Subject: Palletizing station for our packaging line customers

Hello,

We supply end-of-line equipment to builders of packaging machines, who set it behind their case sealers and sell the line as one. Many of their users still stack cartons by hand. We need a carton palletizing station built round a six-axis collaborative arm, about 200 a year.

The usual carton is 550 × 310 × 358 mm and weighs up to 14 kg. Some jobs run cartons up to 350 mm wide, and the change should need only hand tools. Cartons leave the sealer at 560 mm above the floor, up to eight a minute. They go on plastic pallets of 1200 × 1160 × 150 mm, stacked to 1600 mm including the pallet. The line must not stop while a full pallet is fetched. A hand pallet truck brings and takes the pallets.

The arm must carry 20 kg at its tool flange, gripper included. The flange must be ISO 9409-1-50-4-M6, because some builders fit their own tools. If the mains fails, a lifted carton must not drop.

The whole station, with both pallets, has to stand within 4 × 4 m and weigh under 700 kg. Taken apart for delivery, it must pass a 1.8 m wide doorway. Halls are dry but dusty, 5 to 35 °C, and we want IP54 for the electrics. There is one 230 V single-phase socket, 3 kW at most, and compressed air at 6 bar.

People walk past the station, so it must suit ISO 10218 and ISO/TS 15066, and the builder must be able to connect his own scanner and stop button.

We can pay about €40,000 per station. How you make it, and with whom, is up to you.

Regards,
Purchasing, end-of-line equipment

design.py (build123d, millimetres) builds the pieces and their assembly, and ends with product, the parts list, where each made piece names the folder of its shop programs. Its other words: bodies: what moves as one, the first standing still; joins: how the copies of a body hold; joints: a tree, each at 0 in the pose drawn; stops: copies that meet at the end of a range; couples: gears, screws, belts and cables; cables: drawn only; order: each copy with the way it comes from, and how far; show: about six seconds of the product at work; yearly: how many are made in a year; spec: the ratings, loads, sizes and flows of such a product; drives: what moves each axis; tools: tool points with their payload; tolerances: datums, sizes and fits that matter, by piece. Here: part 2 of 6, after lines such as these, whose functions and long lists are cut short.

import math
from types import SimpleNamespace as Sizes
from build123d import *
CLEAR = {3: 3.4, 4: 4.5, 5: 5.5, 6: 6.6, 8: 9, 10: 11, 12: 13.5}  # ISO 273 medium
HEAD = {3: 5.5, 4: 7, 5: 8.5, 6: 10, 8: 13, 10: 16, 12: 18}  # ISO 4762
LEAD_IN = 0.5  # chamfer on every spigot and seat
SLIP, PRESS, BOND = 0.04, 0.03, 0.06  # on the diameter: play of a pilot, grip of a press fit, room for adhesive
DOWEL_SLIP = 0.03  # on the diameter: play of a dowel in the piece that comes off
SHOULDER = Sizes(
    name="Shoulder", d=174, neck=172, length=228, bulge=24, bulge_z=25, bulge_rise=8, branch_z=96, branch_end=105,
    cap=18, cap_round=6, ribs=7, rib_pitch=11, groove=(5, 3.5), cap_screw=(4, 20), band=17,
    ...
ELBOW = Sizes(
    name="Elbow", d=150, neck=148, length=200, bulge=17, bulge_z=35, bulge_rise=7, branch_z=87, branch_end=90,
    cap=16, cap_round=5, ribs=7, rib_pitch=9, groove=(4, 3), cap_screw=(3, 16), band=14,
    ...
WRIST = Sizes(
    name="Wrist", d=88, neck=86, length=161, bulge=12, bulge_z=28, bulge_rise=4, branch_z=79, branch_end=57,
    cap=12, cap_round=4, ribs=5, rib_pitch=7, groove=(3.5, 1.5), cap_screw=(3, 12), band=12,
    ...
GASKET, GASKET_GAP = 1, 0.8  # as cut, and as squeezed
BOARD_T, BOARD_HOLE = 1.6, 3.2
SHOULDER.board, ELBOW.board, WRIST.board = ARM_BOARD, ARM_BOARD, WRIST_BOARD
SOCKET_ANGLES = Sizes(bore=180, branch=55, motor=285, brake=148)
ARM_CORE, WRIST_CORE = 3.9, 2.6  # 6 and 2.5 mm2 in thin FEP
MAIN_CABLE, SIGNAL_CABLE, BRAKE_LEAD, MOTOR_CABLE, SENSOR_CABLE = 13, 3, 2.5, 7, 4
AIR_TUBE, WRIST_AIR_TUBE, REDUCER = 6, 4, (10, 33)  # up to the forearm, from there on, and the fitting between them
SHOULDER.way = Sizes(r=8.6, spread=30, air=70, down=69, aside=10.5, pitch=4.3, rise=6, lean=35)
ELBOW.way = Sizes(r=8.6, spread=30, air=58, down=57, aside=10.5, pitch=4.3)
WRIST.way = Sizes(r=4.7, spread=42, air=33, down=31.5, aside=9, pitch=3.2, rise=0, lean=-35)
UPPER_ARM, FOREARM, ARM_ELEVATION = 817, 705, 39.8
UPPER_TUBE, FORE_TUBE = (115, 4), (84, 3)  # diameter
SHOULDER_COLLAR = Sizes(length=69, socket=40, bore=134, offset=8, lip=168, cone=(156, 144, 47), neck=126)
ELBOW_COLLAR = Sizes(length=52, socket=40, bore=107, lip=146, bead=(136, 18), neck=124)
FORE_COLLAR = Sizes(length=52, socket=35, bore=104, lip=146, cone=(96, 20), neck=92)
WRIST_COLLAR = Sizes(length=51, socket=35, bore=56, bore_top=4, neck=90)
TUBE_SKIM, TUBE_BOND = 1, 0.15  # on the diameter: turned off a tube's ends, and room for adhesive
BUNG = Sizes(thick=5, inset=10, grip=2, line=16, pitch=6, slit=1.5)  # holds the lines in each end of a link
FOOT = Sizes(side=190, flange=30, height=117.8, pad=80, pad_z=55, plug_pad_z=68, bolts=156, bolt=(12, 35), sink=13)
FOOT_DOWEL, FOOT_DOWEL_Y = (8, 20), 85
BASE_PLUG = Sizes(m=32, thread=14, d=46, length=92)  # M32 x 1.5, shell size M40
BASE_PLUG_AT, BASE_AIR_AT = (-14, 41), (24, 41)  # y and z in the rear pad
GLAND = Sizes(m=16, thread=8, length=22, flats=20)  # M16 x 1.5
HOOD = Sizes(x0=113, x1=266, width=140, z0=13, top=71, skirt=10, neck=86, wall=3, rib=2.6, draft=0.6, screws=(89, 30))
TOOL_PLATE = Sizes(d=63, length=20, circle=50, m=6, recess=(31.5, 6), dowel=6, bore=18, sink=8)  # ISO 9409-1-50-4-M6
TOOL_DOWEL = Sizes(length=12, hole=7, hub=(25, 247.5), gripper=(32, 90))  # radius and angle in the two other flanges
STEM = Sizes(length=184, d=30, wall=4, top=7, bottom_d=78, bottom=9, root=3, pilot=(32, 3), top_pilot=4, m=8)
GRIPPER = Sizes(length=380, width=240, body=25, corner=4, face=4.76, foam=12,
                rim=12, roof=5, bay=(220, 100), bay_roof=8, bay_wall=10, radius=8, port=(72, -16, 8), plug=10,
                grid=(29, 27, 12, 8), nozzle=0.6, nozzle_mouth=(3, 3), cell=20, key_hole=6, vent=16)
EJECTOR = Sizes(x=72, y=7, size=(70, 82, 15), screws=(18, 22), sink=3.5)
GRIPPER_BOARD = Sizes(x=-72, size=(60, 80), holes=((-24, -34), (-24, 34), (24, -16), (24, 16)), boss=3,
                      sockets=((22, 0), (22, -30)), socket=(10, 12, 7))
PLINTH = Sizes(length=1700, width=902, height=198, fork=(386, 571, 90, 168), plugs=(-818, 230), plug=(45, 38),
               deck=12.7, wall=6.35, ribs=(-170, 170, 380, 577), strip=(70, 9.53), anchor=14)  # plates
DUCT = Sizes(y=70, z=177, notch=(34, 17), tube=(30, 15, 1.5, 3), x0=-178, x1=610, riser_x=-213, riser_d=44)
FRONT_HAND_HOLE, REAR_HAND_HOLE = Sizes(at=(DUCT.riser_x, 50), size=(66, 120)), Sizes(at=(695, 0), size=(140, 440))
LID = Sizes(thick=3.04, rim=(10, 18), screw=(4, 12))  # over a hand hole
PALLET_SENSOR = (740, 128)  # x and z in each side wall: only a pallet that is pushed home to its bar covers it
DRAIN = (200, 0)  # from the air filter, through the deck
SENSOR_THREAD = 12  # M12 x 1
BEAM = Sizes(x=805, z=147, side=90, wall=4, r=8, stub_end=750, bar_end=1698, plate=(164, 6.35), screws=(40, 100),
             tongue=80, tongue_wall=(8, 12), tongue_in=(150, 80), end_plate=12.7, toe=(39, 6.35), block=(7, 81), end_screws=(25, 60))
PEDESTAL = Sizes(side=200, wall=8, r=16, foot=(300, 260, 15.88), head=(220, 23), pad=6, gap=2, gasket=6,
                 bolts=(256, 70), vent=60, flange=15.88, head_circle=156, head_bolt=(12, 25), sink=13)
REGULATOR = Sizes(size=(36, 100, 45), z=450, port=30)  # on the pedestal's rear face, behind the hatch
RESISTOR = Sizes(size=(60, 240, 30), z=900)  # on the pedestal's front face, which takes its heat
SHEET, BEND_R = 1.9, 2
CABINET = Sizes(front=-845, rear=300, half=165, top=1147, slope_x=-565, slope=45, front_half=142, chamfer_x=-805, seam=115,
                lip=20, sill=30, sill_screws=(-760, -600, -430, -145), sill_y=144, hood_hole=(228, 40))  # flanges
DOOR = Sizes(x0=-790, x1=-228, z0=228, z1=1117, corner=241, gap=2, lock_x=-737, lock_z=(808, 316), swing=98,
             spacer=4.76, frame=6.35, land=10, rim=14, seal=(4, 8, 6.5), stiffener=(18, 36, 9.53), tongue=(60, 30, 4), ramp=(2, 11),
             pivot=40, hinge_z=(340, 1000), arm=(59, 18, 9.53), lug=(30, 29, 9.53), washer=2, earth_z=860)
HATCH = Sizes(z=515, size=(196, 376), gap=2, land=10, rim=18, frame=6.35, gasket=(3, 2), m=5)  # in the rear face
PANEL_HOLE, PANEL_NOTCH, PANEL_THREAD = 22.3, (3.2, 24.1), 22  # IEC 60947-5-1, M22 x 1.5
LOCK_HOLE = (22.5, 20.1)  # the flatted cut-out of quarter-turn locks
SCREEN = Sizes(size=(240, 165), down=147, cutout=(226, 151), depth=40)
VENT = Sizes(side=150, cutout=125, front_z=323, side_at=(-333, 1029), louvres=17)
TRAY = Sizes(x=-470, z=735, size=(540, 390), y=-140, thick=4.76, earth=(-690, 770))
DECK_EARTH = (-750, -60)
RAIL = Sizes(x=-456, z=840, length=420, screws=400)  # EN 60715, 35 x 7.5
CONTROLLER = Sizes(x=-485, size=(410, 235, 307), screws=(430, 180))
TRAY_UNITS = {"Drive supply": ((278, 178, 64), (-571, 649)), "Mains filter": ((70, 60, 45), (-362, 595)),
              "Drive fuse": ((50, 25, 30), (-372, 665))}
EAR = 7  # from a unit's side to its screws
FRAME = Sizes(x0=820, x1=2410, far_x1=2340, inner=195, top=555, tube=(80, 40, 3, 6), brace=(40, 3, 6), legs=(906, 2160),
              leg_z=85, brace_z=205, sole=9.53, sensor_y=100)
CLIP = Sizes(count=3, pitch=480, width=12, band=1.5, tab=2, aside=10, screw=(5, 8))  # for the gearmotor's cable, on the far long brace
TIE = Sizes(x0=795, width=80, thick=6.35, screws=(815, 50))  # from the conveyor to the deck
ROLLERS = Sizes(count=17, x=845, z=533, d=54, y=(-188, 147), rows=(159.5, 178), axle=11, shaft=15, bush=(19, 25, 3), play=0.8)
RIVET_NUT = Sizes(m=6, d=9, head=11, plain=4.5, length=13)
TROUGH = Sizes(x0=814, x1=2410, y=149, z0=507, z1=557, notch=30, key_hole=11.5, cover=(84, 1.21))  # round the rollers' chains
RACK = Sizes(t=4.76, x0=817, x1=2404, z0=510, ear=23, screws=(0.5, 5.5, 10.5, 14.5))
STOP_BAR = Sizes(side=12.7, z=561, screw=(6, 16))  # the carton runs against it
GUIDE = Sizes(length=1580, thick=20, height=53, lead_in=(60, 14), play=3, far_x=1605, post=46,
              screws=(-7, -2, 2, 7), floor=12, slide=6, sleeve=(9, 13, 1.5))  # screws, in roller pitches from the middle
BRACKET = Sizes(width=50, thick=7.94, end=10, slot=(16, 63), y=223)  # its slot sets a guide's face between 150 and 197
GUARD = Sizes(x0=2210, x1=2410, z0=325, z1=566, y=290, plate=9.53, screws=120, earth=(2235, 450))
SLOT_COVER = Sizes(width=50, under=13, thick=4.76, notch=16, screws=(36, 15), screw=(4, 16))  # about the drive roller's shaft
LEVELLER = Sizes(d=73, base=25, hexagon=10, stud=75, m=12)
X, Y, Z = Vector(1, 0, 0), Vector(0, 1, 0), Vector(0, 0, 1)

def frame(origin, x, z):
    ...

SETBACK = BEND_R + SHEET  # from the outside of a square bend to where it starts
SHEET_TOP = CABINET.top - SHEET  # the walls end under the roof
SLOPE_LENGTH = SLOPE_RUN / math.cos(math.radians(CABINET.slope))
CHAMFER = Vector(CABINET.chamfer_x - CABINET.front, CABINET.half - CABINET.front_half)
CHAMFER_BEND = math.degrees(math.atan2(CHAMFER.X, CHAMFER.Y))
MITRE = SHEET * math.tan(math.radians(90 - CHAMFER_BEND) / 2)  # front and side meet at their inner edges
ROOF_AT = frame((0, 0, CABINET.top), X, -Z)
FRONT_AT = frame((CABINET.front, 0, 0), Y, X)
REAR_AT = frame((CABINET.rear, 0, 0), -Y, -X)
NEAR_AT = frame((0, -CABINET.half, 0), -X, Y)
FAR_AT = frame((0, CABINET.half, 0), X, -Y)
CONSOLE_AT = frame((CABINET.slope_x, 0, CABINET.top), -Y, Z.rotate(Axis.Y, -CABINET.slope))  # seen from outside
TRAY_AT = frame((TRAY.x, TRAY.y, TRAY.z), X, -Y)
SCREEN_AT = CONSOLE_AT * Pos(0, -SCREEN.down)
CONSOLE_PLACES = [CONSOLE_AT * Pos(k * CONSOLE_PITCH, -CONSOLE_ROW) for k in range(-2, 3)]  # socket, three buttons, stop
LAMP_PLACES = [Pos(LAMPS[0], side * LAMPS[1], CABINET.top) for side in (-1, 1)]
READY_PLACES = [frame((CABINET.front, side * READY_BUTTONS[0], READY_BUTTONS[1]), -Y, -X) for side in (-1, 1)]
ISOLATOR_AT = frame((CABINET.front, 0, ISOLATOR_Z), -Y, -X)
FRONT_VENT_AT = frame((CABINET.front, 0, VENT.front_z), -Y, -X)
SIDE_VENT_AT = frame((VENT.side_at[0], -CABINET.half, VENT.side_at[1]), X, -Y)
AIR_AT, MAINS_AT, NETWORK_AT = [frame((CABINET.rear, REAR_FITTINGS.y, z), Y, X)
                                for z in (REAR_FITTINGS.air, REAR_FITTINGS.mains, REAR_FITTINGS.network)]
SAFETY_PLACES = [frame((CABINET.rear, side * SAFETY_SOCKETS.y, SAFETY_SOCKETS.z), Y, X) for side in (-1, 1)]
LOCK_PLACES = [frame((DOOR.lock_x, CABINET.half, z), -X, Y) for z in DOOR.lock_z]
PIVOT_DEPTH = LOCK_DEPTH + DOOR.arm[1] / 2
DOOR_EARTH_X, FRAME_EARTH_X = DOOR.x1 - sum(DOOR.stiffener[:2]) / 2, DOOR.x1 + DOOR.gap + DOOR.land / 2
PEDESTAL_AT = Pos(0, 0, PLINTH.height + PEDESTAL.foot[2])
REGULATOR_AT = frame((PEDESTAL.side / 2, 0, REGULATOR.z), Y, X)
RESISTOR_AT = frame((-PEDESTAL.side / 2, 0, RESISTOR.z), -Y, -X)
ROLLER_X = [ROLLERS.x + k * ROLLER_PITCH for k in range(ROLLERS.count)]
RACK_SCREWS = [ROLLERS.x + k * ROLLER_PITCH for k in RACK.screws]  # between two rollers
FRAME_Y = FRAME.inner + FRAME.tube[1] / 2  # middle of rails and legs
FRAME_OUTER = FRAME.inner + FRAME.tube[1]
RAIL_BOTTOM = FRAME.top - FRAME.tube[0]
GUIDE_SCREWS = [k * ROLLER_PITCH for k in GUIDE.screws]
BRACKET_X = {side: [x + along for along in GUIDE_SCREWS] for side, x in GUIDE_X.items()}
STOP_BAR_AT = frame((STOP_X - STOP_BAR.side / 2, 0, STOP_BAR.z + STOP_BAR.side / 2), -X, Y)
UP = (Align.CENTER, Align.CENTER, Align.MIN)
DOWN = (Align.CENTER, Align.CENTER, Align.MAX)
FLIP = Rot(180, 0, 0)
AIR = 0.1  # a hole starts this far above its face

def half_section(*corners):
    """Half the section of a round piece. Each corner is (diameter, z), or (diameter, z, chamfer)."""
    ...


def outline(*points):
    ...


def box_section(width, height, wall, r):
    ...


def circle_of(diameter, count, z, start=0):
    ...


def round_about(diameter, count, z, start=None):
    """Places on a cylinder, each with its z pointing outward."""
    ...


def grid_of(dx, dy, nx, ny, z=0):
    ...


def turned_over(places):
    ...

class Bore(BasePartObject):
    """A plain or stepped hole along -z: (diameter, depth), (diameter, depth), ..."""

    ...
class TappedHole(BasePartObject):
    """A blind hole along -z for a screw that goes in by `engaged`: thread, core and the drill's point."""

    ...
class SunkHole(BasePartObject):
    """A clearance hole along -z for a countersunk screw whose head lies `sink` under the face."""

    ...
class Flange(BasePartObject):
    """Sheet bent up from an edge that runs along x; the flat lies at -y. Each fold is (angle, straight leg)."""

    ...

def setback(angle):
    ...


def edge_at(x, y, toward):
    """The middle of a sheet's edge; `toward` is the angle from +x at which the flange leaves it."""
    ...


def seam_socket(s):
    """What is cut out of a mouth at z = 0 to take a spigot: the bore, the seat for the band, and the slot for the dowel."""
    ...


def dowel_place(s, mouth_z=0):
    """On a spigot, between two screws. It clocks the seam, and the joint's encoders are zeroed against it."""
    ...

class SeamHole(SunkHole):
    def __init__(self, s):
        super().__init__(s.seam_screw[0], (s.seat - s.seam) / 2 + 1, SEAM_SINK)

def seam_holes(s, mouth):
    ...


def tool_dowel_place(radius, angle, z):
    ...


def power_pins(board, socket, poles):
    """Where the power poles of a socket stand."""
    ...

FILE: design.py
def make_drive_board(board):
    with BuildPart() as part:
        with BuildSketch():
            Circle(board.d / 2)
            Circle(board.hole / 2, mode=Mode.SUBTRACT)
            if board.flat:  # cable and air tube pass here
                with Locations((board.flat, 0)):
                    Rectangle(board.d, board.d, align=(Align.MIN, Align.CENTER), mode=Mode.SUBTRACT)
            with PolarLocations(board.circle / 2, 3):
                Circle(BOARD_HOLE / 2, mode=Mode.SUBTRACT)
            for angle, socket, poles in ((SOCKET_ANGLES.bore, board.bus, 2), (SOCKET_ANGLES.branch, board.bus, 2), (SOCKET_ANGLES.motor, board.motor, 3)):
                with Locations([Rot(0, 0, angle) * Pos(board.socket_r + x, y) for x, y in power_pins(board, socket, poles)]):
                    Circle(board.pin[0] / 2, mode=Mode.SUBTRACT)
        extrude(amount=BOARD_T)
    return part.part


def spigot(s, collar):
    """Corners of a collar's spigot, which goes into a branch at z < 0."""
    return (collar.bore, -s.band, 1), (s.spigot, -s.band, 1), (s.spigot, 0)


def tube_socket(collar, tube):
    """Corners of a collar's end, where the tube is bonded in."""
    bore, floor = tube[0] - TUBE_SKIM + TUBE_BOND, collar.length - collar.socket
    return (collar.neck, collar.length, 1.5), (bore, collar.length, LEAD_IN), (bore, floor), (tube[0] - 2 * tube[1], floor)


def spigot_holes(s, collar):
    """Threads for the seam's screws, and the seat of its dowel."""
    depth = (s.seam - collar.bore) / 2 + 1
    with BuildPart() as holes:
        with Locations(round_about(s.spigot, s.seam_screws, -s.band / 2)):
            Cylinder(s.seam_screw[0] / 2, 2 * depth)
        with Locations(dowel_place(s)):
            Cylinder((s.dowel[0] - PRESS) / 2, 2 * depth)
    return holes.part


def make_shoulder_collar():
    s, c = SHOULDER, SHOULDER_COLLAR
    (cone0, cone1, cone_z), floor = c.cone, c.length - c.socket
    with BuildPart() as collar:
        revolve(half_section(*spigot(s, c), (c.lip, 0), (c.lip, 4), (cone0, 9), (cone1, cone_z), (0, cone_z), (0, floor - 8),
                             (c.bore, floor - 8)), Axis.Z)
        with Locations((c.offset, 0, c.length)):  # the tube stands outboard of the branch
            Cylinder(c.neck / 2, c.length - cone_z, align=DOWN)
            Bore((UPPER_TUBE[0] - TUBE_SKIM + TUBE_BOND, c.socket), (UPPER_TUBE[0] - 2 * UPPER_TUBE[1], c.length))
        chamfer(collar.edges().group_by(Axis.Z)[-1], LEAD_IN)
        add(spigot_holes(s, c), mode=Mode.SUBTRACT)
    return collar.part


def make_elbow_collar():
    s, c = ELBOW, ELBOW_COLLAR
    bead, bead_z = c.bead
    with BuildPart() as collar:
        revolve(half_section(*spigot(s, c), (c.lip, 0), (c.lip, 3), (bead, 7), (bead, bead_z), (c.neck, bead_z + 4),
                             *tube_socket(c, UPPER_TUBE)), Axis.Z)
        add(spigot_holes(s, c), mode=Mode.SUBTRACT)
    return collar.part


def make_forearm_collar():
    s, c = ELBOW, FORE_COLLAR
    cone, cone_z = c.cone
    with BuildPart() as collar:
        revolve(half_section(*spigot(s, c), (c.lip, 0), (c.lip, 3), (cone + 10, cone_z - 6), (cone, cone_z), (c.neck, cone_z + 7),
                             *tube_socket(c, FORE_TUBE), (FORE_TUBE[0] - 2 * FORE_TUBE[1], 13), (c.bore, 0)), Axis.Z)
        add(spigot_holes(s, c), mode=Mode.SUBTRACT)
    return collar.part


def make_wrist_collar():
    s, c = WRIST, WRIST_COLLAR
    with BuildPart() as collar:
        revolve(half_section(*spigot(s, c), (s.neck, 0), (c.neck, 6), *tube_socket(c, FORE_TUBE), (c.bore, c.bore_top)), Axis.Z)
        add(spigot_holes(s, c), mode=Mode.SUBTRACT)
    return collar.part


UPPER_TUBE_LENGTH = (UPPER_ARM - SHOULDER.branch_end - ELBOW.branch_end - SHOULDER_COLLAR.length - ELBOW_COLLAR.length
                     + SHOULDER_COLLAR.socket + ELBOW_COLLAR.socket)
FORE_TUBE_LENGTH = (FOREARM - ELBOW.branch_end - WRIST.branch_end - FORE_COLLAR.length - WRIST_COLLAR.length
                    + FORE_COLLAR.socket + WRIST_COLLAR.socket)


def make_link_tube(tube, length, socket):
    """Its ends are turned true, so that the glue line is even whatever the drawn tube's size."""
    (d, wall), end, turned = tube, tube[0] - TUBE_SKIM, socket + 0.3
    with BuildPart() as part:
        revolve(half_section((d - 2 * wall, 0, LEAD_IN), (end, 0, LEAD_IN), (end, turned), (d, turned), (d, length - turned),
                             (end, length - turned), (end, length, LEAD_IN), (d - 2 * wall, length, LEAD_IN)), Axis.Z)
    return part.part


def bus_lines(core):
    """The bus as three loose lines side by side: (number, diameter)."""
    return (-1, core), (0, SIGNAL_CABLE), (1, core)


def make_bung(bore, middle, core):
    """Foam that grips the air line and the bus, so that their weight doesn't hang on the plugs. The lines of the plugged harness
    are laid in through its slit, which shuts as it is pushed into its bore."""
    with BuildPart() as bung:
        with BuildSketch():
            Circle((bore + BUNG.grip) / 2)
            Circle(middle / 2, mode=Mode.SUBTRACT)
            for k, d in bus_lines(core):
                with Locations((BUNG.line + k * BUNG.pitch, 0)):
                    Circle(d / 2, mode=Mode.SUBTRACT)
            Rectangle(bore, BUNG.slit, align=(Align.MIN, Align.CENTER), mode=Mode.SUBTRACT)
        extrude(amount=BUNG.thick)
    return bung.part


def make_upper_arm_bung():
    return make_bung(UPPER_TUBE[0] - 2 * UPPER_TUBE[1], AIR_TUBE, ARM_CORE)


def make_forearm_bung():
    return make_bung(FORE_TUBE[0] - 2 * FORE_TUBE[1], REDUCER[0] - 0.5, WRIST_CORE)


def make_wrist_bung():
    return make_bung(WRIST_COLLAR.bore, WRIST_AIR_TUBE, WRIST_CORE)


def foot_port(y, z):
    return frame((FOOT.side / 2, y, z), Y, X)


def foot_pads(count):
    """Plan of the foot's neck with its pads."""
    neck = SHOULDER.neck / 2
    with BuildSketch() as pads:
        Circle(neck)
        with PolarLocations(FOOT.side / 4, count):
            Rectangle(FOOT.side / 2, FOOT.pad)
        roots = [v for v in pads.vertices() if abs(Vector(v).length - neck) < 0.01 and min(abs(v.X), abs(v.Y)) > 1]
        fillet(roots, 10)
    return pads.sketch


def make_foot():
    s, mouth = SHOULDER, Pos(0, 0, FOOT.height)
    with BuildPart() as foot:
        with BuildSketch():
            RectangleRounded(FOOT.side, FOOT.side, 6)
        extrude(amount=FOOT.flange)
        extrude(foot_pads(4), FOOT.pad_z)
        extrude(foot_pads(1), FOOT.plug_pad_z)  # the rear pad is higher, and takes the plug
        Cylinder(s.neck / 2, FOOT.height, align=UP)
        with Locations(mouth):
            Bore((s.branch_core, FOOT.height))
            add(seam_socket(s), mode=Mode.SUBTRACT)
        with Locations(seam_holes(s, mouth)):
            SeamHole(s)
        with Locations(grid_of(FOOT.bolts, FOOT.bolts, 2, 2, FOOT.flange)):
            Bore((HEAD[FOOT.bolt[0]] + 2, FOOT.sink), (CLEAR[FOOT.bolt[0]], FOOT.flange))
        with Locations(turned_over(grid_of(0, 2 * FOOT_DOWEL_Y, 1, 2))):
            Bore((FOOT_DOWEL[0] + DOWEL_SLIP, FOOT_DOWEL[1] / 2 + 3))
        with Locations(foot_port(*BASE_PLUG_AT)):
            Bore((BASE_PLUG.m, 30))
        with Locations(foot_port(*BASE_AIR_AT)):
            Bore((GLAND.m, 30))
        with Locations([(HOOD.screws[0], side * HOOD.screws[1], FOOT.plug_pad_z) for side in (-1, 1)]):
            TappedHole(4, 7)
    return foot.part


def hood_plan(z, inset=0):
    """Box and neck of the hood; the neck runs on to the foot."""
    h, pad_x, middle = HOOD, FOOT.side / 2, (HOOD.x0 + HOOD.x1) / 2
    with BuildSketch(Plane.XY.offset(z)) as plan:
        with Locations((middle, 0)):
            RectangleRounded(h.x1 - h.x0 - 2 * inset, h.width - 2 * inset, 6 - inset)
        with Locations((pad_x + 0.5 - inset, 0)):
            Rectangle(middle - pad_x, h.neck - 2 * inset, align=(Align.MIN, Align.CENTER))
    return plan.sketch


def hood_tab(z):
    """The tab that is screwed to the foot."""
    with BuildSketch(Plane.XY.offset(z)) as plan:
        with Locations((FOOT.side / 2 - 14, 0)):
            Rectangle(20, FOOT.pad - 4, align=(Align.MIN, Align.CENTER))
        Circle(SHOULDER.neck / 2 + 1, mode=Mode.SUBTRACT)
    return plan.sketch


def make_cable_hood():
    """Covers the robot's plug and the hole in the roof; it shares the foot's origin."""
    h, ceiling = HOOD, HOOD.top - HOOD.wall
    with BuildPart() as hood:
        extrude(hood_plan(h.z0), h.top - h.z0, taper=h.draft)
        extrude(hood_plan(h.z0, h.wall), ceiling - h.z0, taper=h.draft, mode=Mode.SUBTRACT)
        with BuildSketch(Plane.XY.offset(ceiling)) as skirt:  # an inner wall, open toward the foot, that stands on the roof
            with Locations(((h.x0 + h.x1) / 2, 0)):
                Rectangle(h.x1 - h.x0 - 2 * h.skirt, h.width - 2 * h.skirt)
                Rectangle(h.x1 - h.x0 - 2 * (h.skirt + h.rib), h.width - 2 * (h.skirt + h.rib), mode=Mode.SUBTRACT)
            with Locations((h.x0 + h.skirt, 0)):
                Rectangle(h.skirt, h.neck - 2 * h.wall, mode=Mode.SUBTRACT)
        extrude(skirt.sketch, -ceiling, taper=h.draft)
        extrude(hood_tab(ceiling), h.wall)
        with Locations([(h.screws[0], side * h.screws[1], h.top) for side in (-1, 1)]):
            Bore((CLEAR[4], h.wall))
    return hood.part


# ================================================================ the gripper: made pieces
def make_stem():
    """Turned in one piece, with round roots. It stands on the gripper at z = 0; its top is ISO 9409-1-50-4-M6."""
    s, plate, bore, neck_top = STEM, TOOL_PLATE, STEM.d - 2 * STEM.wall, STEM.length - STEM.top
    low, high, end = s.pilot[0] - SLIP, plate.recess[0] - SLIP, s.length + s.top_pilot
    with BuildPart() as stem:
        revolve(half_section((bore, -s.pilot[1], 1), (low, -s.pilot[1], LEAD_IN), (low, 0), (s.bottom_d, 0, LEAD_IN), (s.bottom_d, s.bottom),
                             (s.d, s.bottom), (s.d, neck_top), (plate.d, neck_top), (plate.d, s.length, LEAD_IN), (high, s.length),
                             (high, end, LEAD_IN), (bore, end, LEAD_IN)), Axis.Z)
        fillet([edge for edge in stem.edges().filter_by(GeomType.CIRCLE) if abs(edge.radius - s.d / 2) < 0.01], s.root)
        with Locations(circle_of(plate.circle, 4, s.length, 45)):
            Bore((CLEAR[plate.m], s.top))
        with Locations(circle_of(plate.circle, 1, s.length)):
            Bore((plate.dowel - PRESS, s.top))
        with Locations(circle_of(plate.circle, 4, s.bottom, 45)):  # a driver passes through these to the top's screws
            Bore((s.m, s.bottom))
        with Locations(tool_dowel_place(*TOOL_DOWEL.gripper, s.bottom)):
            Bore((plate.dowel - PRESS, s.bottom))
    return stem.part


def face_screw_places(z):
    g = GRIPPER
    along, across = g.length - g.rim, g.width - g.rim
    return grid_of(along / 3, across, 4, 2, z) + grid_of(along, 0, 2, 1, z) + grid_of(along / 3, g.bay[1] + g.bay_wall, 2, 2, z)


def suction_places(z):
    g = GRIPPER
    return [at for at in grid_of(*g.grid, z)
            if abs(at.position.X) > g.bay[0] / 2 + g.bay_wall or abs(at.position.Y) > g.bay[1] / 2 + g.bay_wall]


def vacuum_chamber(z):
    """A ring between the rim and the wall of the middle bay."""
    g = GRIPPER
    with BuildSketch(Plane.XY.offset(z)) as sketch:
        RectangleRounded(g.length - 2 * g.rim, g.width - 2 * g.rim, g.radius)
        RectangleRounded(g.bay[0] + 2 * g.bay_wall, g.bay[1] + 2 * g.bay_wall, g.radius + g.bay_wall, mode=Mode.SUBTRACT)
    return sketch.sketch


def gripper_outline():
    with BuildSketch() as sketch:
        RectangleRounded(GRIPPER.length, GRIPPER.width, GRIPPER.corner)
    return sketch.sketch


GRIPPER_BOARD_AT = Pos(GRIPPER_BOARD.x, 0, -GRIPPER.bay_roof - GRIPPER_BOARD.boss) * FLIP
EJECTOR_AT = Pos(EJECTOR.x, EJECTOR.y, -GRIPPER.bay_roof)
EJECTOR_SCREWS = [Pos(side * EJECTOR.screws[0], side * EJECTOR.screws[1]) for side in (-1, 1)]
EXHAUSTS = [Pos(EJECTOR.x + side * 15, -30) for side in (-1, 1)]
PORT_AT = frame((GRIPPER.port[0], GRIPPER.width / 2, GRIPPER.port[1]), X, Y)


def make_gripper_body():
    g = GRIPPER
    board_holes = [GRIPPER_BOARD_AT * Pos(*at) for at in GRIPPER_BOARD.holes]
    with BuildPart() as body:
        extrude(gripper_outline(), -g.body)
        extrude(vacuum_chamber(-g.body), g.body - g.roof, mode=Mode.SUBTRACT)
        with BuildSketch(Plane.XY.offset(-g.body)):  # bay for ejector and board
            RectangleRounded(*g.bay, g.radius)
        extrude(amount=g.body - g.bay_roof, mode=Mode.SUBTRACT)
        with Locations(board_holes):
            Cylinder(3.5, GRIPPER_BOARD.boss, align=DOWN)
            TappedHole(3, 8 - BOARD_T)
        with Locations([EJECTOR_AT * at * FLIP for at in EJECTOR_SCREWS]):
            TappedHole(3, 16 - EJECTOR.size[2] + EJECTOR.sink)
        with Locations(turned_over(face_screw_places(-g.body))):
            TappedHole(4, 12 - g.face - GASKET_GAP)
        Bore((STEM.pilot[0], g.bay_roof))
        with Locations(circle_of(TOOL_PLATE.circle, 4, 0, 45)):
            Bore((CLEAR[STEM.m], g.bay_roof))
        with Locations(tool_dowel_place(*TOOL_DOWEL.gripper, 0)):
            Bore((TOOL_PLATE.dowel + DOWEL_SLIP, g.bay_roof))
        with Locations(EXHAUSTS):  # M16 x 1.5, for the silencers
            Bore((g.vent, g.bay_roof))
        with Locations(PORT_AT):  # from the ejector to the chamber, drilled through a plugged gauge port
            Bore((g.plug, g.rim), (g.port[2], (g.width - g.bay[1]) / 2))
    return body.part


def make_gripper_gasket():
    with BuildPart() as gasket:
        extrude(gripper_outline(), GASKET)
        extrude(vacuum_chamber(0), GASKET, mode=Mode.SUBTRACT)
        with BuildSketch():  # two bridges keep the bay's ring in place
            Rectangle(GRIPPER.bay_wall, GRIPPER.width)
            RectangleRounded(*GRIPPER.bay, GRIPPER.radius, mode=Mode.SUBTRACT)
        extrude(amount=GASKET)
        with Locations(face_screw_places(GASKET)):
            Bore((CLEAR[4], GASKET))
    return gasket.part


def make_face_plate():
    """Its outer face lies on z = 0. The fine holes meter the air: an open cell loses 3 l/min, so that with 16 of the 64 open
    (a carton of 300 x 240, the least for 16 kg) 0.4 bar and 600 N remain."""
    with BuildPart() as plate:
        extrude(gripper_outline(), GRIPPER.face)
        with Locations(turned_over(suction_places(0))):
            Bore(GRIPPER.nozzle_mouth, (GRIPPER.nozzle, GRIPPER.face))
        with Locations(turned_over(face_screw_places(0))):
            SunkHole(4, GRIPPER.face)
    return plate.part


def make_foam_pad():
    with BuildPart() as pad:
        extrude(gripper_outline(), GRIPPER.foam)
        with Locations(suction_places(GRIPPER.foam)):
            Bore((GRIPPER.cell, GRIPPER.foam))
        with Locations(face_screw_places(GRIPPER.foam)):  # a key reaches the face plate's screws
            Bore((GRIPPER.key_hole, GRIPPER.foam))
    return pad.part


# ================================================================ plinth, pedestal and locating bars: made pieces
DECK_LENGTH, DECK_WIDTH = PLINTH.length - 2 * PLINTH.wall, PLINTH.width - 2 * PLINTH.wall
DECK_UNDERSIDE = PLINTH.height - PLINTH.deck
PEDESTAL_BOLTS = grid_of(*PEDESTAL.bolts, 2, 4)
SILL_SCREWS = [(x, side * CABINET.sill_y) for x in CABINET.sill_screws for side in (-1, 1)]
CONTROLLER_SCREWS = [Pos(CONTROLLER.x, 0) * at for at in grid_of(*CONTROLLER.screws, 2, 2)]
PLUG_PLACES = [(PLINTH.plugs[0], side * PLINTH.plugs[1]) for side in (-1, 1)]
TIE_SCREWS = [(TIE.screws[0], side * TIE.screws[1] / 2) for side in (-1, 1)]


def lid_screws(hole, z=0):
    return [Pos(*hole.at) * at for at in grid_of(hole.size[0] - LID.rim[0], hole.size[1] + LID.rim[1], 2, 2, z)]


def make_deck():
    with BuildPart() as deck:
        with BuildSketch():
            Rectangle(DECK_LENGTH, DECK_WIDTH)
            with Locations(PLUG_PLACES):  # over the floor anchors
                Circle(PLINTH.plug[1] / 2, mode=Mode.SUBTRACT)
            for hole in (FRONT_HAND_HOLE, REAR_HAND_HOLE):
                with Locations(hole.at):
                    RectangleRounded(*hole.size, 12, mode=Mode.SUBTRACT)
                with Locations(lid_screws(hole)):
                    Circle(LID.screw[0] / 2, mode=Mode.SUBTRACT)
            with Locations(PEDESTAL_BOLTS):  # M12
                Circle(6, mode=Mode.SUBTRACT)
            with Locations(SILL_SCREWS, CONTROLLER_SCREWS):  # M6
                Circle(3, mode=Mode.SUBTRACT)
            with Locations(DECK_EARTH):  # M4
                Circle(2, mode=Mode.SUBTRACT)
            with Locations(TIE_SCREWS):  # M8
                Circle(4, mode=Mode.SUBTRACT)
            with Locations(DRAIN):
                Circle(GLAND.m / 2, mode=Mode.SUBTRACT)
        extrude(amount=PLINTH.deck)
    return deck.part


def make_lid(hole, grommet):
    """Screwed over a hand hole, on a bead of sealant. Its x and y are the station's."""
    with BuildPart() as lid:
        with BuildSketch():
            with Locations(hole.at):
                RectangleRounded(hole.size[0] + 2 * LID.rim[0], hole.size[1] + 2 * LID.rim[1], 6)
            if grommet:
                with Locations((DUCT.riser_x, DUCT.y)):
                    Circle(DUCT.riser_d / 2, mode=Mode.SUBTRACT)
        extrude(amount=LID.thick)
        with Locations(lid_screws(hole, LID.thick)):
            SunkHole(LID.screw[0], LID.thick)
    return lid.part


def make_gland_plate():
    """In the cabinet's floor: under it the cables turn up out of the duct."""
    return make_lid(FRONT_HAND_HOLE, grommet=True)


def make_deck_cover():
    """Behind the cabinet: through its hole a hand reaches the duct's mouth, the conveyor's sockets and the pallet sensors' plugs."""
    return make_lid(REAR_HAND_HOLE, grommet=False)


def make_plinth_side():
    x0, x1, z0, z1 = PLINTH.fork
    with BuildPart() as wall:
        with BuildSketch():
            Rectangle(PLINTH.length, PLINTH.height, align=(Align.CENTER, Align.MIN))
            with Locations(((x0 + x1) / 2, (z0 + z1) / 2)):  # opening for a truck's fork
                RectangleRounded(x1 - x0, z1 - z0, 4, mode=Mode.SUBTRACT)
            with Locations(PALLET_SENSOR):
                Circle(SENSOR_THREAD / 2, mode=Mode.SUBTRACT)
        extrude(amount=PLINTH.wall)
    return wall.part


def make_plinth_end(*plugs):
    with BuildPart() as wall:
        with BuildSketch():
            Rectangle(DECK_WIDTH, PLINTH.height, align=(Align.CENTER, Align.MIN))
            for plug in plugs:  # threads for the conveyor's sockets
                with Locations(plug.at):
                    Circle(plug.m / 2, mode=Mode.SUBTRACT)
        extrude(amount=PLINTH.wall)
    return wall.part


def make_plinth_rib():
    with BuildPart() as rib:
        with BuildSketch():
            Rectangle(DECK_WIDTH, DECK_UNDERSIDE, align=(Align.CENTER, Align.MIN))
            with Locations((DUCT.y, DECK_UNDERSIDE)):
                RectangleRounded(DUCT.notch[0], 2 * DUCT.notch[1], 6, mode=Mode.SUBTRACT)
        extrude(amount=PLINTH.wall)
    return rib.part


def make_cable_duct():
    """Under the deck, through the ribs' notches: it keeps the cables off their edges and out of a fork's way."""
    with BuildPart() as duct:
        extrude(box_section(*DUCT.tube), DUCT.x1 - DUCT.x0)
    return duct.part


def make_anchor_strip():
    width, thick = PLINTH.strip
    with BuildPart() as strip:
        with BuildSketch():
            Rectangle(width, DECK_WIDTH, align=(Align.MIN, Align.CENTER))
            with Locations([(x + DECK_LENGTH / 2, y) for x, y in PLUG_PLACES]):
                Circle(PLINTH.anchor / 2, mode=Mode.SUBTRACT)
        extrude(amount=thick)
    return strip.part


# Beam pieces run along their own z, outward from the plinth; their y points up.
STUB_LENGTH, BAR_LENGTH = BEAM.stub_end - PLINTH.width / 2, BEAM.bar_end - BEAM.stub_end
TONGUE_LIFT = BEAM.side / 2 - BEAM.wall - BEAM.tongue / 2  # a tongue lies against the top of its tube


def beam_holes(distances, height):
    return [frame((0, height, z), X, Y) for z in distances]


def make_beam_stub():
    with BuildPart() as stub:
        extrude(box_section(BEAM.side, BEAM.side, BEAM.wall, BEAM.r), STUB_LENGTH)
        with Locations(beam_holes([STUB_LENGTH - z for z in BEAM.screws], BEAM.side / 2)):
            Bore((CLEAR[6], BEAM.wall))
    return stub.part


def make_beam_plate():
    length, thick = BEAM.plate
    with BuildPart() as plate:
        Box(BEAM.side - 2 * BEAM.wall, length, thick, align=(Align.CENTER, Align.MIN, Align.MIN))
        with Locations([(0, y, thick) for y in BEAM.screws]):
            SunkHole(6, thick)
    return plate.part


def make_locating_bar():
    with BuildPart() as bar:
        extrude(box_section(BEAM.side, BEAM.side, BEAM.wall, BEAM.r), BAR_LENGTH)
        with Locations(beam_holes([BAR_LENGTH - z for z in BEAM.end_screws], BEAM.side / 2)):
            Bore((CLEAR[8], BEAM.wall))
    return bar.part


def make_bar_tongue():
    """Welded into the bar from z = 0 on; the rest slides into the stub."""
    free, welded = BEAM.tongue_in
    with BuildPart() as tongue:
        extrude(Pos(0, 0, -free) * box_section(BEAM.tongue, BEAM.tongue, *BEAM.tongue_wall), free + welded)
        with Locations(beam_holes([-z for z in BEAM.screws], BEAM.tongue / 2)):
            Bore((6, BEAM.tongue_wall[0]))
    return tongue.part


def make_foot_tongue():
    with BuildPart() as tongue:
        extrude(box_section(BEAM.tongue, BEAM.tongue, *BEAM.tongue_wall), -BEAM.tongue_in[1])
        with Locations(beam_holes([-z for z in BEAM.end_screws], BEAM.tongue / 2)):
            Bore((8, BEAM.tongue_wall[0]))
    return tongue.part


def make_bar_end_plate():
    with BuildPart() as plate:
        Box(BEAM.side, BEAM.z + BEAM.side / 2, BEAM.end_plate, align=(Align.CENTER, Align.MIN, Align.MIN))
    return plate.part


def make_bar_toe():
    length, thick = BEAM.toe
    with BuildPart() as toe:
        with BuildSketch() as plan:
            Rectangle(BEAM.side, length, align=(Align.CENTER, Align.MIN))
            fillet(plan.vertices().group_by(Axis.Y)[-1], 5)
            with Locations((0, length / 2 + 2)):  # for a floor anchor
                Circle(CLEAR[10] / 2, mode=Mode.SUBTRACT)
        extrude(amount=thick)
    return toe.part


def make_frame_tube(length):
    """80 x 40 tube along z, its broad side along x."""
    with BuildPart() as tube:
        extrude(box_section(*FRAME.tube), length)
    return tube.part


PEDESTAL_LENGTH = CABINET.top - PLINTH.height - PEDESTAL.foot[2] - PEDESTAL.flange - PEDESTAL.head[1]


def make_pedestal_tube():
    with BuildPart() as tube:
        extrude(box_section(PEDESTAL.side, PEDESTAL.side, PEDESTAL.wall, PEDESTAL.r), PEDESTAL_LENGTH)
        for unit, unit_at in ((REGULATOR, REGULATOR_AT), (RESISTOR, RESISTOR_AT)):
            with Locations([PEDESTAL_AT.inverse() * unit_at * at for at in ear_places(unit.size)]):  # M4
                Bore((4, PEDESTAL.wall))
    return tube.part


def head_bolts(z):
    return circle_of(PEDESTAL.head_circle, 8, z, 22.5)


def make_pedestal_flange():
    with BuildPart() as plate:
        with BuildSketch():
            RectangleRounded(PEDESTAL.head[0], PEDESTAL.head[0], 16)
            Circle(PEDESTAL.vent / 2, mode=Mode.SUBTRACT)
            with Locations(head_bolts(0)):
                Circle(PEDESTAL.head_bolt[0] / 2, mode=Mode.SUBTRACT)
        extrude(amount=PEDESTAL.flange)
    return plate.part


def make_pedestal_foot():
    length, width, thick = PEDESTAL.foot
    with BuildPart() as plate:
        with BuildSketch():
            RectangleRounded(length, width, 10)
            Circle(PEDESTAL.vent / 2, mode=Mode.SUBTRACT)
            with Locations(PEDESTAL_BOLTS):
                Circle(CLEAR[12] / 2, mode=Mode.SUBTRACT)
        extrude(amount=thick)
    return plate.part


def make_pedestal_head():
    """Faced on both sides and never welded: it is levelled on a skin of filled epoxy, and bolted to the flange.
    Its pad comes up through the roof and carries the arm."""
    side, thick = PEDESTAL.head
    with BuildPart() as plate:
        with BuildSketch():
            RectangleRounded(side, side, 16)
        extrude(amount=thick - PEDESTAL.pad)
        with BuildSketch():
            RectangleRounded(FOOT.side, FOOT.side, 6)
        extrude(amount=thick)
        with Locations(grid_of(FOOT.bolts, FOOT.bolts, 2, 2, thick)):
            Bore((FOOT.bolt[0], thick))
        with Locations(grid_of(0, 2 * FOOT_DOWEL_Y, 1, 2, thick)):
            Bore((FOOT_DOWEL[0] - PRESS, thick))
        with Locations(head_bolts(thick)):
            Bore((HEAD[PEDESTAL.head_bolt[0]] + 2, PEDESTAL.sink), (CLEAR[PEDESTAL.head_bolt[0]], thick))
    return plate.part


def make_roof_gasket():
    """Foam round the pad; the roof squeezes it by a third."""
    with BuildPart() as gasket:
        with BuildSketch():
            RectangleRounded(PEDESTAL.head[0], PEDESTAL.head[0], 16)
            RectangleRounded(FOOT.side, FOOT.side, 6, mode=Mode.SUBTRACT)
        extrude(amount=PEDESTAL.gasket)
    return gasket.part


# ================================================================ the cabinet: made pieces
def under_slope(x, depth=SHEET):
    """Height at x of a line that lies `depth` under the console's face."""
    slope = math.radians(CABINET.slope)
    return CABINET.top + (x - CABINET.slope_x) * math.tan(slope) - depth / math.cos(slope)


def on_sheet(sheet_at, places):
    """Places in the station's frame, as seen from a sheet."""
    return [sheet_at.inverse() * at for at in places]


def cutout(width, height):
    with BuildSketch(Plane.XY.offset(AIR)) as sketch:
        RectangleRounded(width, height, 1)
    return sketch.sketch


def key_plan(play):
    """The notch of a panel hole, or the key that lies in it."""
    width, across = PANEL_NOTCH
    with BuildSketch() as sketch:
        Rectangle(width - play, across - PANEL_HOLE / 2 - play, align=(Align.CENTER, Align.MIN))
        Circle(PANEL_THREAD / 2 - 1, mode=Mode.SUBTRACT)
    return sketch.sketch


def lock_plan(play):
    """A lock's cut-out, or the barrel that lies in it."""
    with BuildSketch() as sketch:
        Circle(LOCK_HOLE[0] / 2)
        Rectangle(LOCK_HOLE[1] - play, LOCK_HOLE[0] + 2, mode=Mode.INTERSECT)
    return sketch.sketch


def make_roof():
    c, back = CABINET, setback(CABINET.slope)
    narrow = CHAMFER.X / math.cos(math.radians(c.slope))
    with BuildPart() as roof:
        with BuildSketch():
            with Locations((c.slope_x + back, 0)):
                Rectangle(c.rear - c.slope_x - back, 2 * c.half, align=(Align.MIN, Align.CENTER))
            RectangleRounded(*[FOOT.side + 2 * PEDESTAL.gap] * 2, 6 + PEDESTAL.gap, mode=Mode.SUBTRACT)  # round the pedestal's pad
            with Locations((c.hood_hole[0], 0)):
                Circle(c.hood_hole[1] / 2, mode=Mode.SUBTRACT)
        extrude(amount=SHEET)
        with Locations(edge_at(c.slope_x + back, 0, 180)):
            Flange(2 * c.half, (c.slope, SLOPE_LENGTH - back))
        for side in (-1, 1):  # the console narrows over the chamfered corners
            corner = outline((side * c.front_half, -SLOPE_LENGTH), (side * c.half, -SLOPE_LENGTH), (side * c.half, narrow - SLOPE_LENGTH))
            extrude(ROOF_AT.inverse() * CONSOLE_AT * corner, 2 * SHEET, both=True, mode=Mode.SUBTRACT)
        with Locations(on_sheet(ROOF_AT, CONSOLE_PLACES + LAMP_PLACES)):
            Bore((PANEL_HOLE, 2 * SHEET))
        extrude(on_sheet(ROOF_AT, CONSOLE_PLACES)[-1] * key_plan(0), 2 * SHEET, both=True, mode=Mode.SUBTRACT)
        extrude(on_sheet(ROOF_AT, [SCREEN_AT])[0] * cutout(*SCREEN.cutout), -2 * SHEET, mode=Mode.SUBTRACT)
    return roof.part


def make_front_panel():
    c, back, top = CABINET, setback(CHAMFER_BEND), under_slope(CABINET.front + SHEET / math.sqrt(2))
    leg, height = CHAMFER.length - back - MITRE, top - PLINTH.height
    rise = under_slope(c.chamfer_x - MITRE) - top
    with BuildPart() as panel:
        with Locations((0, PLINTH.height)):
            Box(2 * (c.front_half - back), height, SHEET, align=(Align.CENTER, Align.MIN, Align.MIN))
        for side, toward in ((1, 0), (-1, 180)):  # the chamfered corners, which rise with the console
            with Locations(edge_at(side * (c.front_half - back), PLINTH.height + height / 2, toward)):
                Flange(height, (CHAMFER_BEND, leg))
            wing = Pos(side * c.front_half, top) * Rot(0, -side * CHAMFER_BEND, 0)
            extrude(wing * outline((side * back, 0), (side * (back + leg), 0), (side * (back + leg), rise)), SHEET,
                    dir=Z.rotate(Axis.Y, -side * CHAMFER_BEND))
        with Locations(on_sheet(FRONT_AT, READY_PLACES + [ISOLATOR_AT])):
            Bore((PANEL_HOLE, 2 * SHEET))
        extrude(on_sheet(FRONT_AT, [ISOLATOR_AT])[0] * key_plan(0), 2 * SHEET, both=True, mode=Mode.SUBTRACT)
        extrude(on_sheet(FRONT_AT, [FRONT_VENT_AT])[0] * cutout(VENT.cutout, VENT.cutout), -2 * SHEET, mode=Mode.SUBTRACT)
    return panel.part

def side_wall(hand):
    """A side of the cabinet from the chamfer to the first seam; hand is +1 on the far side and -1 on the near side."""
    c = CABINET
    x0, x1, z0, relief = c.chamfer_x + MITRE, -c.seam - SETBACK, PLINTH.height + SETBACK, 3
    knee = c.slope_x + SHEET * math.tan(math.radians(c.slope) / 2)
    corners = ((x0, z0), (x1 - relief, z0), (x1, z0 + relief), (x1, SHEET_TOP), (knee, SHEET_TOP), (x0, under_slope(x0)))
    with BuildPart() as wall:
        with BuildSketch() as flat:
            add(outline(*[(hand * x, z) for x, z in corners]))
            fillet(flat.vertices().sort_by_distance((hand * knee, SHEET_TOP, 0))[0], BEND_R)
        extrude(amount=SHEET, dir=Z)
        with Locations(edge_at(hand * x1, (z0 + relief + SHEET_TOP) / 2, 90 - 90 * hand)):  # lip at the seam
            Flange(SHEET_TOP - z0 - relief, (90, c.lip - SETBACK))
        with Locations(edge_at(hand * (x0 + x1 - relief) / 2, z0, 270)):  # sill
            Flange(x1 - relief - x0, (90, c.sill - SETBACK))
        with Locations([frame((hand * x, PLINTH.height + SHEET, c.half - c.sill_y), X, Y) for x in c.sill_screws]):
            Bore((CLEAR[6], SHEET))
    return wall.part


def make_near_side():
    with BuildPart() as side:
        add(side_wall(-1))
        extrude(on_sheet(NEAR_AT, [SIDE_VENT_AT])[0] * cutout(VENT.cutout, VENT.cutout), -2 * SHEET, mode=Mode.SUBTRACT)
    return side.part


def door_outline(inset, r=2):
    """The door's edge, or a line that runs `inset` inside it."""
    d = DOOR
    x0, x1, z0, z1, corner = d.x0 + inset, d.x1 - inset, d.z0 + inset, d.z1 - inset, d.corner - inset * (2 - math.sqrt(2))
    with BuildSketch() as sketch:
        add(outline((x0, z0), (x1, z0), (x1, z1), (x0 + corner, z1), (x0, z1 - corner)))
        fillet(sketch.vertices(), r)
    return sketch.sketch


def make_far_side():
    with BuildPart() as side:
        add(side_wall(1))
        extrude(door_outline(-DOOR.gap, 2 + DOOR.gap), SHEET, dir=Z, mode=Mode.SUBTRACT)
    return side.part


def make_column_panel():
    c, height = CABINET, SHEET_TOP - PLINTH.height
    with BuildPart() as panel:
        Box(2 * (c.seam - SETBACK), height, SHEET, align=UP)
        with Locations(edge_at(c.seam - SETBACK, 0, 0), edge_at(SETBACK - c.seam, 0, 180)):
            Flange(height, (90, c.lip - SETBACK))
    return panel.part


def make_rear_cover():
    c, height, middle = CABINET, SHEET_TOP - PLINTH.height, (SHEET_TOP + PLINTH.height) / 2
    with BuildPart() as cover:
        with Locations((0, middle)):
            Box(2 * (c.half - SETBACK), height, SHEET, align=UP)
        with Locations(edge_at(c.half - SETBACK, middle, 0), edge_at(SETBACK - c.half, middle, 180)):
            Flange(height, (90, c.rear - c.seam - 2 * SETBACK), (90, c.lip - SETBACK))
        with Locations(on_sheet(REAR_AT, [AIR_AT, MAINS_AT, NETWORK_AT, *SAFETY_PLACES])):
            Bore((PANEL_HOLE, 2 * SHEET))
        extrude(Pos(0, HATCH.z) * hatch_outline(-HATCH.gap), SHEET, mode=Mode.SUBTRACT)
    return cover.part


def hatch_outline(inset):
    with BuildSketch() as sketch:
        RectangleRounded(HATCH.size[0] - 2 * inset, HATCH.size[1] - 2 * inset, 6)
    return sketch.sketch


def hatch_screws(z):
    across, upright = HATCH.size[0] - HATCH.rim, HATCH.size[1] - HATCH.rim
    return grid_of(across, upright / 3, 2, 4, z) + grid_of(0, upright, 1, 2, z)


def hatch_layer(outer, inner, thick, hole):
    """Frame, gasket and plate of the hatch, through which a hand reaches the rear fittings."""
    with BuildPart() as layer:
        extrude(hatch_outline(outer), thick)
        if inner:
            extrude(hatch_outline(inner), thick, mode=Mode.SUBTRACT)
        with Locations(hatch_screws(thick)):
            Bore((hole, thick))
    return layer.part


def make_hatch_frame():
    return hatch_layer(-HATCH.gap - HATCH.land, HATCH.rim, HATCH.frame, HATCH.m)


def make_hatch_gasket():
    return hatch_layer(0, HATCH.rim, HATCH.gasket[0], CLEAR[HATCH.m])


def make_hatch():
    return hatch_layer(0, None, SHEET, CLEAR[HATCH.m])


def make_door():
    with BuildPart() as door:
        extrude(door_outline(0), SHEET, dir=Z)
        for at in on_sheet(FAR_AT, LOCK_PLACES):
            extrude(at * lock_plan(0), 2 * SHEET, both=True, mode=Mode.SUBTRACT)
    return door.part


def door_ring(outer, inner, thick, earth_x=None):
    """A flat ring between two lines round the door, with an M4 hole for an earth lead."""
    with BuildPart() as ring:
        extrude(door_outline(outer, 4), thick, dir=Z)
        extrude(door_outline(inner, 4), thick, dir=Z, mode=Mode.SUBTRACT)
        if earth_x:
            with Locations((earth_x, DOOR.earth_z, thick)):
                Bore((4, thick))
    return ring.part


def make_door_spacer():
    return door_ring(-DOOR.gap - DOOR.land, -DOOR.gap, DOOR.spacer)


def make_door_frame():
    """The seal lies on its front; the locks' tongues catch behind it."""
    return door_ring(-DOOR.gap - DOOR.land, DOOR.rim, DOOR.frame, FRAME_EARTH_X)


def make_door_seal():
    """A narrow strip of soft foam; the shut door squeezes it by a quarter, to the spacer's thickness, with about 90 N at each lock."""
    return door_ring(*DOOR.seal)


def make_door_stiffener():
    return door_ring(*DOOR.stiffener, DOOR_EARTH_X)


def make_hinge_arm():
    """A gooseneck round the frame's rim, which lifts the door straight off its seal. Its spoke stops on the frame's back."""
    (inner, width, thick), spoke_angle = DOOR.arm, 180 + DOOR.swing
    outer, foot = inner + width, PIVOT_DEPTH - SHEET - DOOR.stiffener[2]
    end = Vector(2 * outer, 0).rotate(Axis.Z, spoke_angle)
    with BuildPart() as arm:
        with BuildSketch():
            Circle(outer)
            Circle(inner, mode=Mode.SUBTRACT)
            add(outline((0, 0), (0, foot), (-2 * outer, foot), (-2 * outer, end.Y), (end.X, end.Y)), mode=Mode.INTERSECT)
            with Locations(Rot(0, 0, spoke_angle)):
                Rectangle(2 * outer, width, align=(Align.MIN, Align.CENTER))
            Circle(outer, mode=Mode.INTERSECT)
            Circle(width / 2 + 1)
            Circle(8.3 / 2, mode=Mode.SUBTRACT)
        extrude(amount=thick)
    return arm.part


def make_door_lug():
    length, width, thick = DOOR.lug
    with BuildPart() as lug:
        with BuildSketch() as plan:
            with Locations((0, PIVOT_DEPTH - SHEET)):
                Rectangle(length, width, align=(Align.CENTER, Align.MAX))
            fillet(plan.vertices().group_by(Axis.Y)[0], 6)
            Circle(3, mode=Mode.SUBTRACT)  # M6
        extrude(amount=thick)
    return lug.part


def ear_places(size):
    """Where the screws of a unit with an ear at each end stand."""
    return grid_of(size[0] + 2 * EAR, size[1] - 2 * EAR, 2, 2 if size[1] > 100 else 1)


def on_tray(x, z):
    """A place on the tray's face, with its z toward the door and its y up."""
    return frame((x, TRAY.y, z), -X, Y)


TRAY_SCREWS = ([on_tray(*at) * ear for size, at in TRAY_UNITS.values() for ear in ear_places(size)]
               + [on_tray(RAIL.x, RAIL.z) * at for at in grid_of(RAIL.screws, 0, 2, 1)] + [on_tray(*TRAY.earth)])


def make_tray():
    with BuildPart() as tray:
        with BuildSketch():
            RectangleRounded(*TRAY.size, 4)
        extrude(amount=TRAY.thick)
        with Locations(on_sheet(TRAY_AT, TRAY_SCREWS)):
            Bore((4, TRAY.thick))  # M4
    return tray.part


def make_tray_leg():
    with BuildPart() as leg:
        Box(CABINET.half - SHEET + TRAY.y - TRAY.thick, TRAY.size[1] - 20, TRAY.thick, align=(Align.MIN, Align.CENTER, Align.MIN))
    return leg.part


# ================================================================ the conveyor: made pieces
LEG_LENGTH = RAIL_BOTTOM - FRAME.leg_z - FRAME.sole
LONG_BRACE = FRAME.legs[1] - FRAME.legs[0] - FRAME.tube[0]


def rivet_nut_places(side):
    """For the guide's brackets on top of a rail and the rack inside it, about the rail's own middle line; side is +1 on the far side."""
    height, width = FRAME.tube[:2]
    return ([Pos(x, side * (BRACKET.y - FRAME_Y), height / 2) for x in BRACKET_X[side]]
            + [frame((x, -side * width / 2, ROLLERS.z - RAIL_BOTTOM - height / 2), X, -side * Y) for x in RACK_SCREWS])


def make_side_rail(side, x1):
    (height, width, wall, r), nut = FRAME.tube, RIVET_NUT
    seat = half_section((0, AIR), (nut.head + 2 * AIR, AIR), (nut.d, (nut.d - nut.head) / 2), (nut.d, -wall), (0, -wall))
    with BuildPart() as rail:
        extrude(Plane.YZ.offset(FRAME.x0) * box_section(width, height, wall, r), x1 - FRAME.x0)
        with Locations(rivet_nut_places(side)):
            add(Solid.revolve(seat.face(), 360, Axis.Z), mode=Mode.SUBTRACT)
    return rail.part


def clip_places():
    """On a long brace's inner face."""
    middle = frame((-FRAME.brace[0] / 2, 0, LONG_BRACE / 2), Z, -X)
    return [middle * at for at in grid_of(CLIP.pitch, 0, CLIP.count, 1)]


def make_long_brace():
    side, wall, r = FRAME.brace
    with BuildPart() as brace:
        extrude(box_section(side, side, wall, r), LONG_BRACE)
        with Locations(clip_places()):  # vents for welding; in the far brace, threads for the cable's clips
            Bore((CLIP.screw[0], wall))
    return brace.part


def make_conveyor_tie():
    """Welded to the front brace and screwed to the deck: it keeps the pick place where the arm has learnt it."""
    with BuildPart() as tie:
        with BuildSketch() as plan:
            with Locations((TIE.x0, 0)):
                Rectangle(FRAME.legs[0] - FRAME.brace[0] / 2 - TIE.x0, TIE.width, align=(Align.MIN, Align.CENTER))
            fillet(plan.vertices().group_by(Axis.X)[0], 8)
            with Locations(TIE_SCREWS):
                Circle(CLEAR[8] / 2, mode=Mode.SUBTRACT)
        extrude(amount=TIE.thick)
    return tie.part


def make_cross_brace():
    side, wall, r = FRAME.brace
    with BuildPart() as brace:
        extrude(box_section(side, side, wall, r), FRAME.inner, both=True)
        with Locations(frame((0, side / 2, FRAME.sensor_y), X, Y)):  # vent for welding, and seat of the carton sensor
            Bore((SENSOR_THREAD, side / 2))
        with Locations(frame((0, -side / 2, FRAME.sensor_y), X, -Y)):
            Bore((SENSOR_THREAD + 2, wall))
    return brace.part


def make_leg_sole():
    with BuildPart() as sole:
        with BuildSketch():
            RectangleRounded(*FRAME.tube[:2], FRAME.tube[3])
            Circle(LEVELLER.m / 2, mode=Mode.SUBTRACT)
        extrude(amount=FRAME.sole)
    return sole.part


def make_roller_rack():
    """Lies inside a rail and holds the axles; its x and y are the station's x and z."""
    with BuildPart() as rack:
        with BuildSketch():
            with Locations((RACK.x0, RACK.z0)):
                RectangleRounded(RACK.x1 - RACK.x0, FRAME.top - RACK.z0, 3, align=(Align.MIN, Align.MIN))
                RectangleRounded(RACK.ear, STOP_BAR.z + STOP_BAR.side + 1 - RACK.z0, 3, align=(Align.MIN, Align.MIN))  # holds the stop bar
            with Locations([(x, ROLLERS.z) for x in ROLLER_X[:-1]]):
                RegularPolygon(ROLLERS.axle / 2 + 0.2, 6, major_radius=False, mode=Mode.SUBTRACT)
            with Locations((ROLLER_X[-1], ROLLERS.z)):
                Circle(ROLLERS.bush[0] / 2, mode=Mode.SUBTRACT)
            with Locations([(x, ROLLERS.z) for x in RACK_SCREWS], (STOP_BAR_AT.position.X, STOP_BAR_AT.position.Z)):
                Circle(CLEAR[6] / 2, mode=Mode.SUBTRACT)
        extrude(amount=RACK.t)
    return rack.part


STOP_BAR_HALF = FRAME.inner - RACK.t


def make_stop_bar():
    """Lies across the lane, 4 from the first roller."""
    m, length = STOP_BAR.screw
    with BuildPart() as bar:
        Box(STOP_BAR.side, STOP_BAR.side, 2 * STOP_BAR_HALF)
        with Locations(Pos(0, 0, STOP_BAR_HALF), FLIP * Pos(0, 0, STOP_BAR_HALF)):
            TappedHole(m, length - RACK.t)
    return bar.part


def make_guide():
    """The lane lies at its -y. It slides on sleeves in its slots, so that the plastic can grow and shrink along the steel rail."""
    g, (sleeve, flange, _) = GUIDE, GUIDE.sleeve
    with BuildPart() as guide:
        with BuildSketch():
            Rectangle(g.length, g.thick)
            for end in (-g.length / 2, g.length / 2):  # lead-ins
                corner = Vector(end, -g.thick / 2)
                add(outline(corner, corner + Y * g.lead_in[1], corner - X * math.copysign(g.lead_in[0], end)), mode=Mode.SUBTRACT)
        extrude(amount=g.height)
        for width, floor in ((flange + 0.5, g.floor), (sleeve + 0.3, 0)):
            with BuildSketch(Plane.XY.offset(floor)):
                for k, x in zip(g.screws, GUIDE_SCREWS):
                    with Locations((x, 0)):
                        SlotCenterToCenter(round(g.slide * abs(k) / g.screws[-1]), width)
            extrude(amount=g.height, mode=Mode.SUBTRACT)
    return guide.part


def make_guide_bracket():
    """The guide is screwed on at its origin; its slot runs out over the rail. It fills the room between two rollers to 4.5."""
    b, (near, far) = BRACKET, BRACKET.slot
    with BuildPart() as bracket:
        with BuildSketch():
            with Locations((0, far / 2)):
                RectangleRounded(b.width, far + 2 * b.end, 4)
            Circle(3, mode=Mode.SUBTRACT)  # M6
            with Locations((0, (near + far) / 2)):
                SlotCenterToCenter(far - near, CLEAR[6], rotation=90, mode=Mode.SUBTRACT)
        extrude(amount=b.thick)
    return bracket.part


def make_chain_trough():
    """Shuts the rollers' chains in from below, from the side and at both ends; the rollers' necks drop into its notches."""
    t, relief = TROUGH, 1
    x0, x1, y0, wall = t.x0 + SETBACK, t.x1 - SETBACK, t.y + SETBACK, (90, t.z1 - t.z0 - SETBACK)
    with BuildPart() as trough:
        extrude(outline((x0 + relief, y0), (x1 - relief, y0), (x1, y0 + relief), (x1, FRAME.inner), (x0, FRAME.inner), (x0, y0 + relief)), SHEET, dir=Z)
        with Locations(edge_at((x0 + x1) / 2, y0, 270)):
            Flange(x1 - x0 - 2 * relief, wall)
        with Locations([edge_at(x, (y0 + relief + FRAME.inner) / 2, toward) for x, toward in ((x0, 180), (x1, 0))]):
            Flange(FRAME.inner - y0 - relief, wall)
        with BuildSketch(Plane.XZ.offset(-t.y)):
            with Locations([(x, ROLLERS.z - t.z0 + t.notch / 2) for x in ROLLER_X]):
                SlotCenterToCenter(t.notch, t.notch, rotation=90)
            with Locations([(x, ROLLERS.z - t.z0) for x in RACK_SCREWS]):  # the rack's screws pass here, but no finger
                Circle(t.key_hole / 2)
        extrude(amount=-SHEET, mode=Mode.SUBTRACT)
    return trough.part


def make_chain_cover():
    with BuildPart() as cover:
        with BuildSketch():
            with Locations((TROUGH.x0, TROUGH.y)):
                RectangleRounded(TROUGH.x1 - TROUGH.x0, TROUGH.cover[0], 3, align=(Align.MIN, Align.MIN))
            with Locations((RACK.x0, FRAME.inner - RACK.t / 2)):  # round the rack's ear
                Rectangle(2 * RACK.ear + 2, RACK.t + 2, mode=Mode.SUBTRACT)
            with Locations((ROLLER_X[-1], FRAME_OUTER)):  # round the slot's cover
                Rectangle(SLOT_COVER.width + 2, 2 * SLOT_COVER.thick + 2, mode=Mode.SUBTRACT)
            with Locations([(x, BRACKET.y) for x in BRACKET_X[1]]):
                Circle(CLEAR[6] / 2, mode=Mode.SUBTRACT)
        extrude(amount=TROUGH.cover[1])
    return cover.part


GUARD_X, GUARD_Z = (GUARD.x0 + GUARD.x1) / 2, (GUARD.z0 + GUARD.z1) / 2
GUARD_SIZE = (GUARD.x1 - GUARD.x0, GUARD.z1 - GUARD.z0)
MOTOR_PLATE_AT = frame((GUARD_X, FRAME_OUTER + GUARD.plate, GUARD_Z), X, -Y)
GUARD_AT = frame((GUARD_X, GUARD.y, GUARD_Z), X, -Y)
CONVEYOR_EARTH_AT = frame((GUARD.earth[0], FRAME_OUTER, GUARD.earth[1]), -Z, -Y)
GUARD_SCREWS = [frame((GUARD_X + dx * GUARD.screws / 2, FRAME_OUTER + GUARD.plate / 2, GUARD_Z + dz * GUARD_SIZE[1] / 2), X, dz * Z)
                for dx, dz in ((-1, -1), (1, -1), (-1, 1))]
SLOT_COVER_AT = frame((ROLLER_X[-1], FRAME_OUTER, ROLLERS.z), X, -Y)
SLOT_SCREWS = [Pos(side * SLOT_COVER.screws[0] / 2, SLOT_COVER.screws[1]) for side in (-1, 1)]
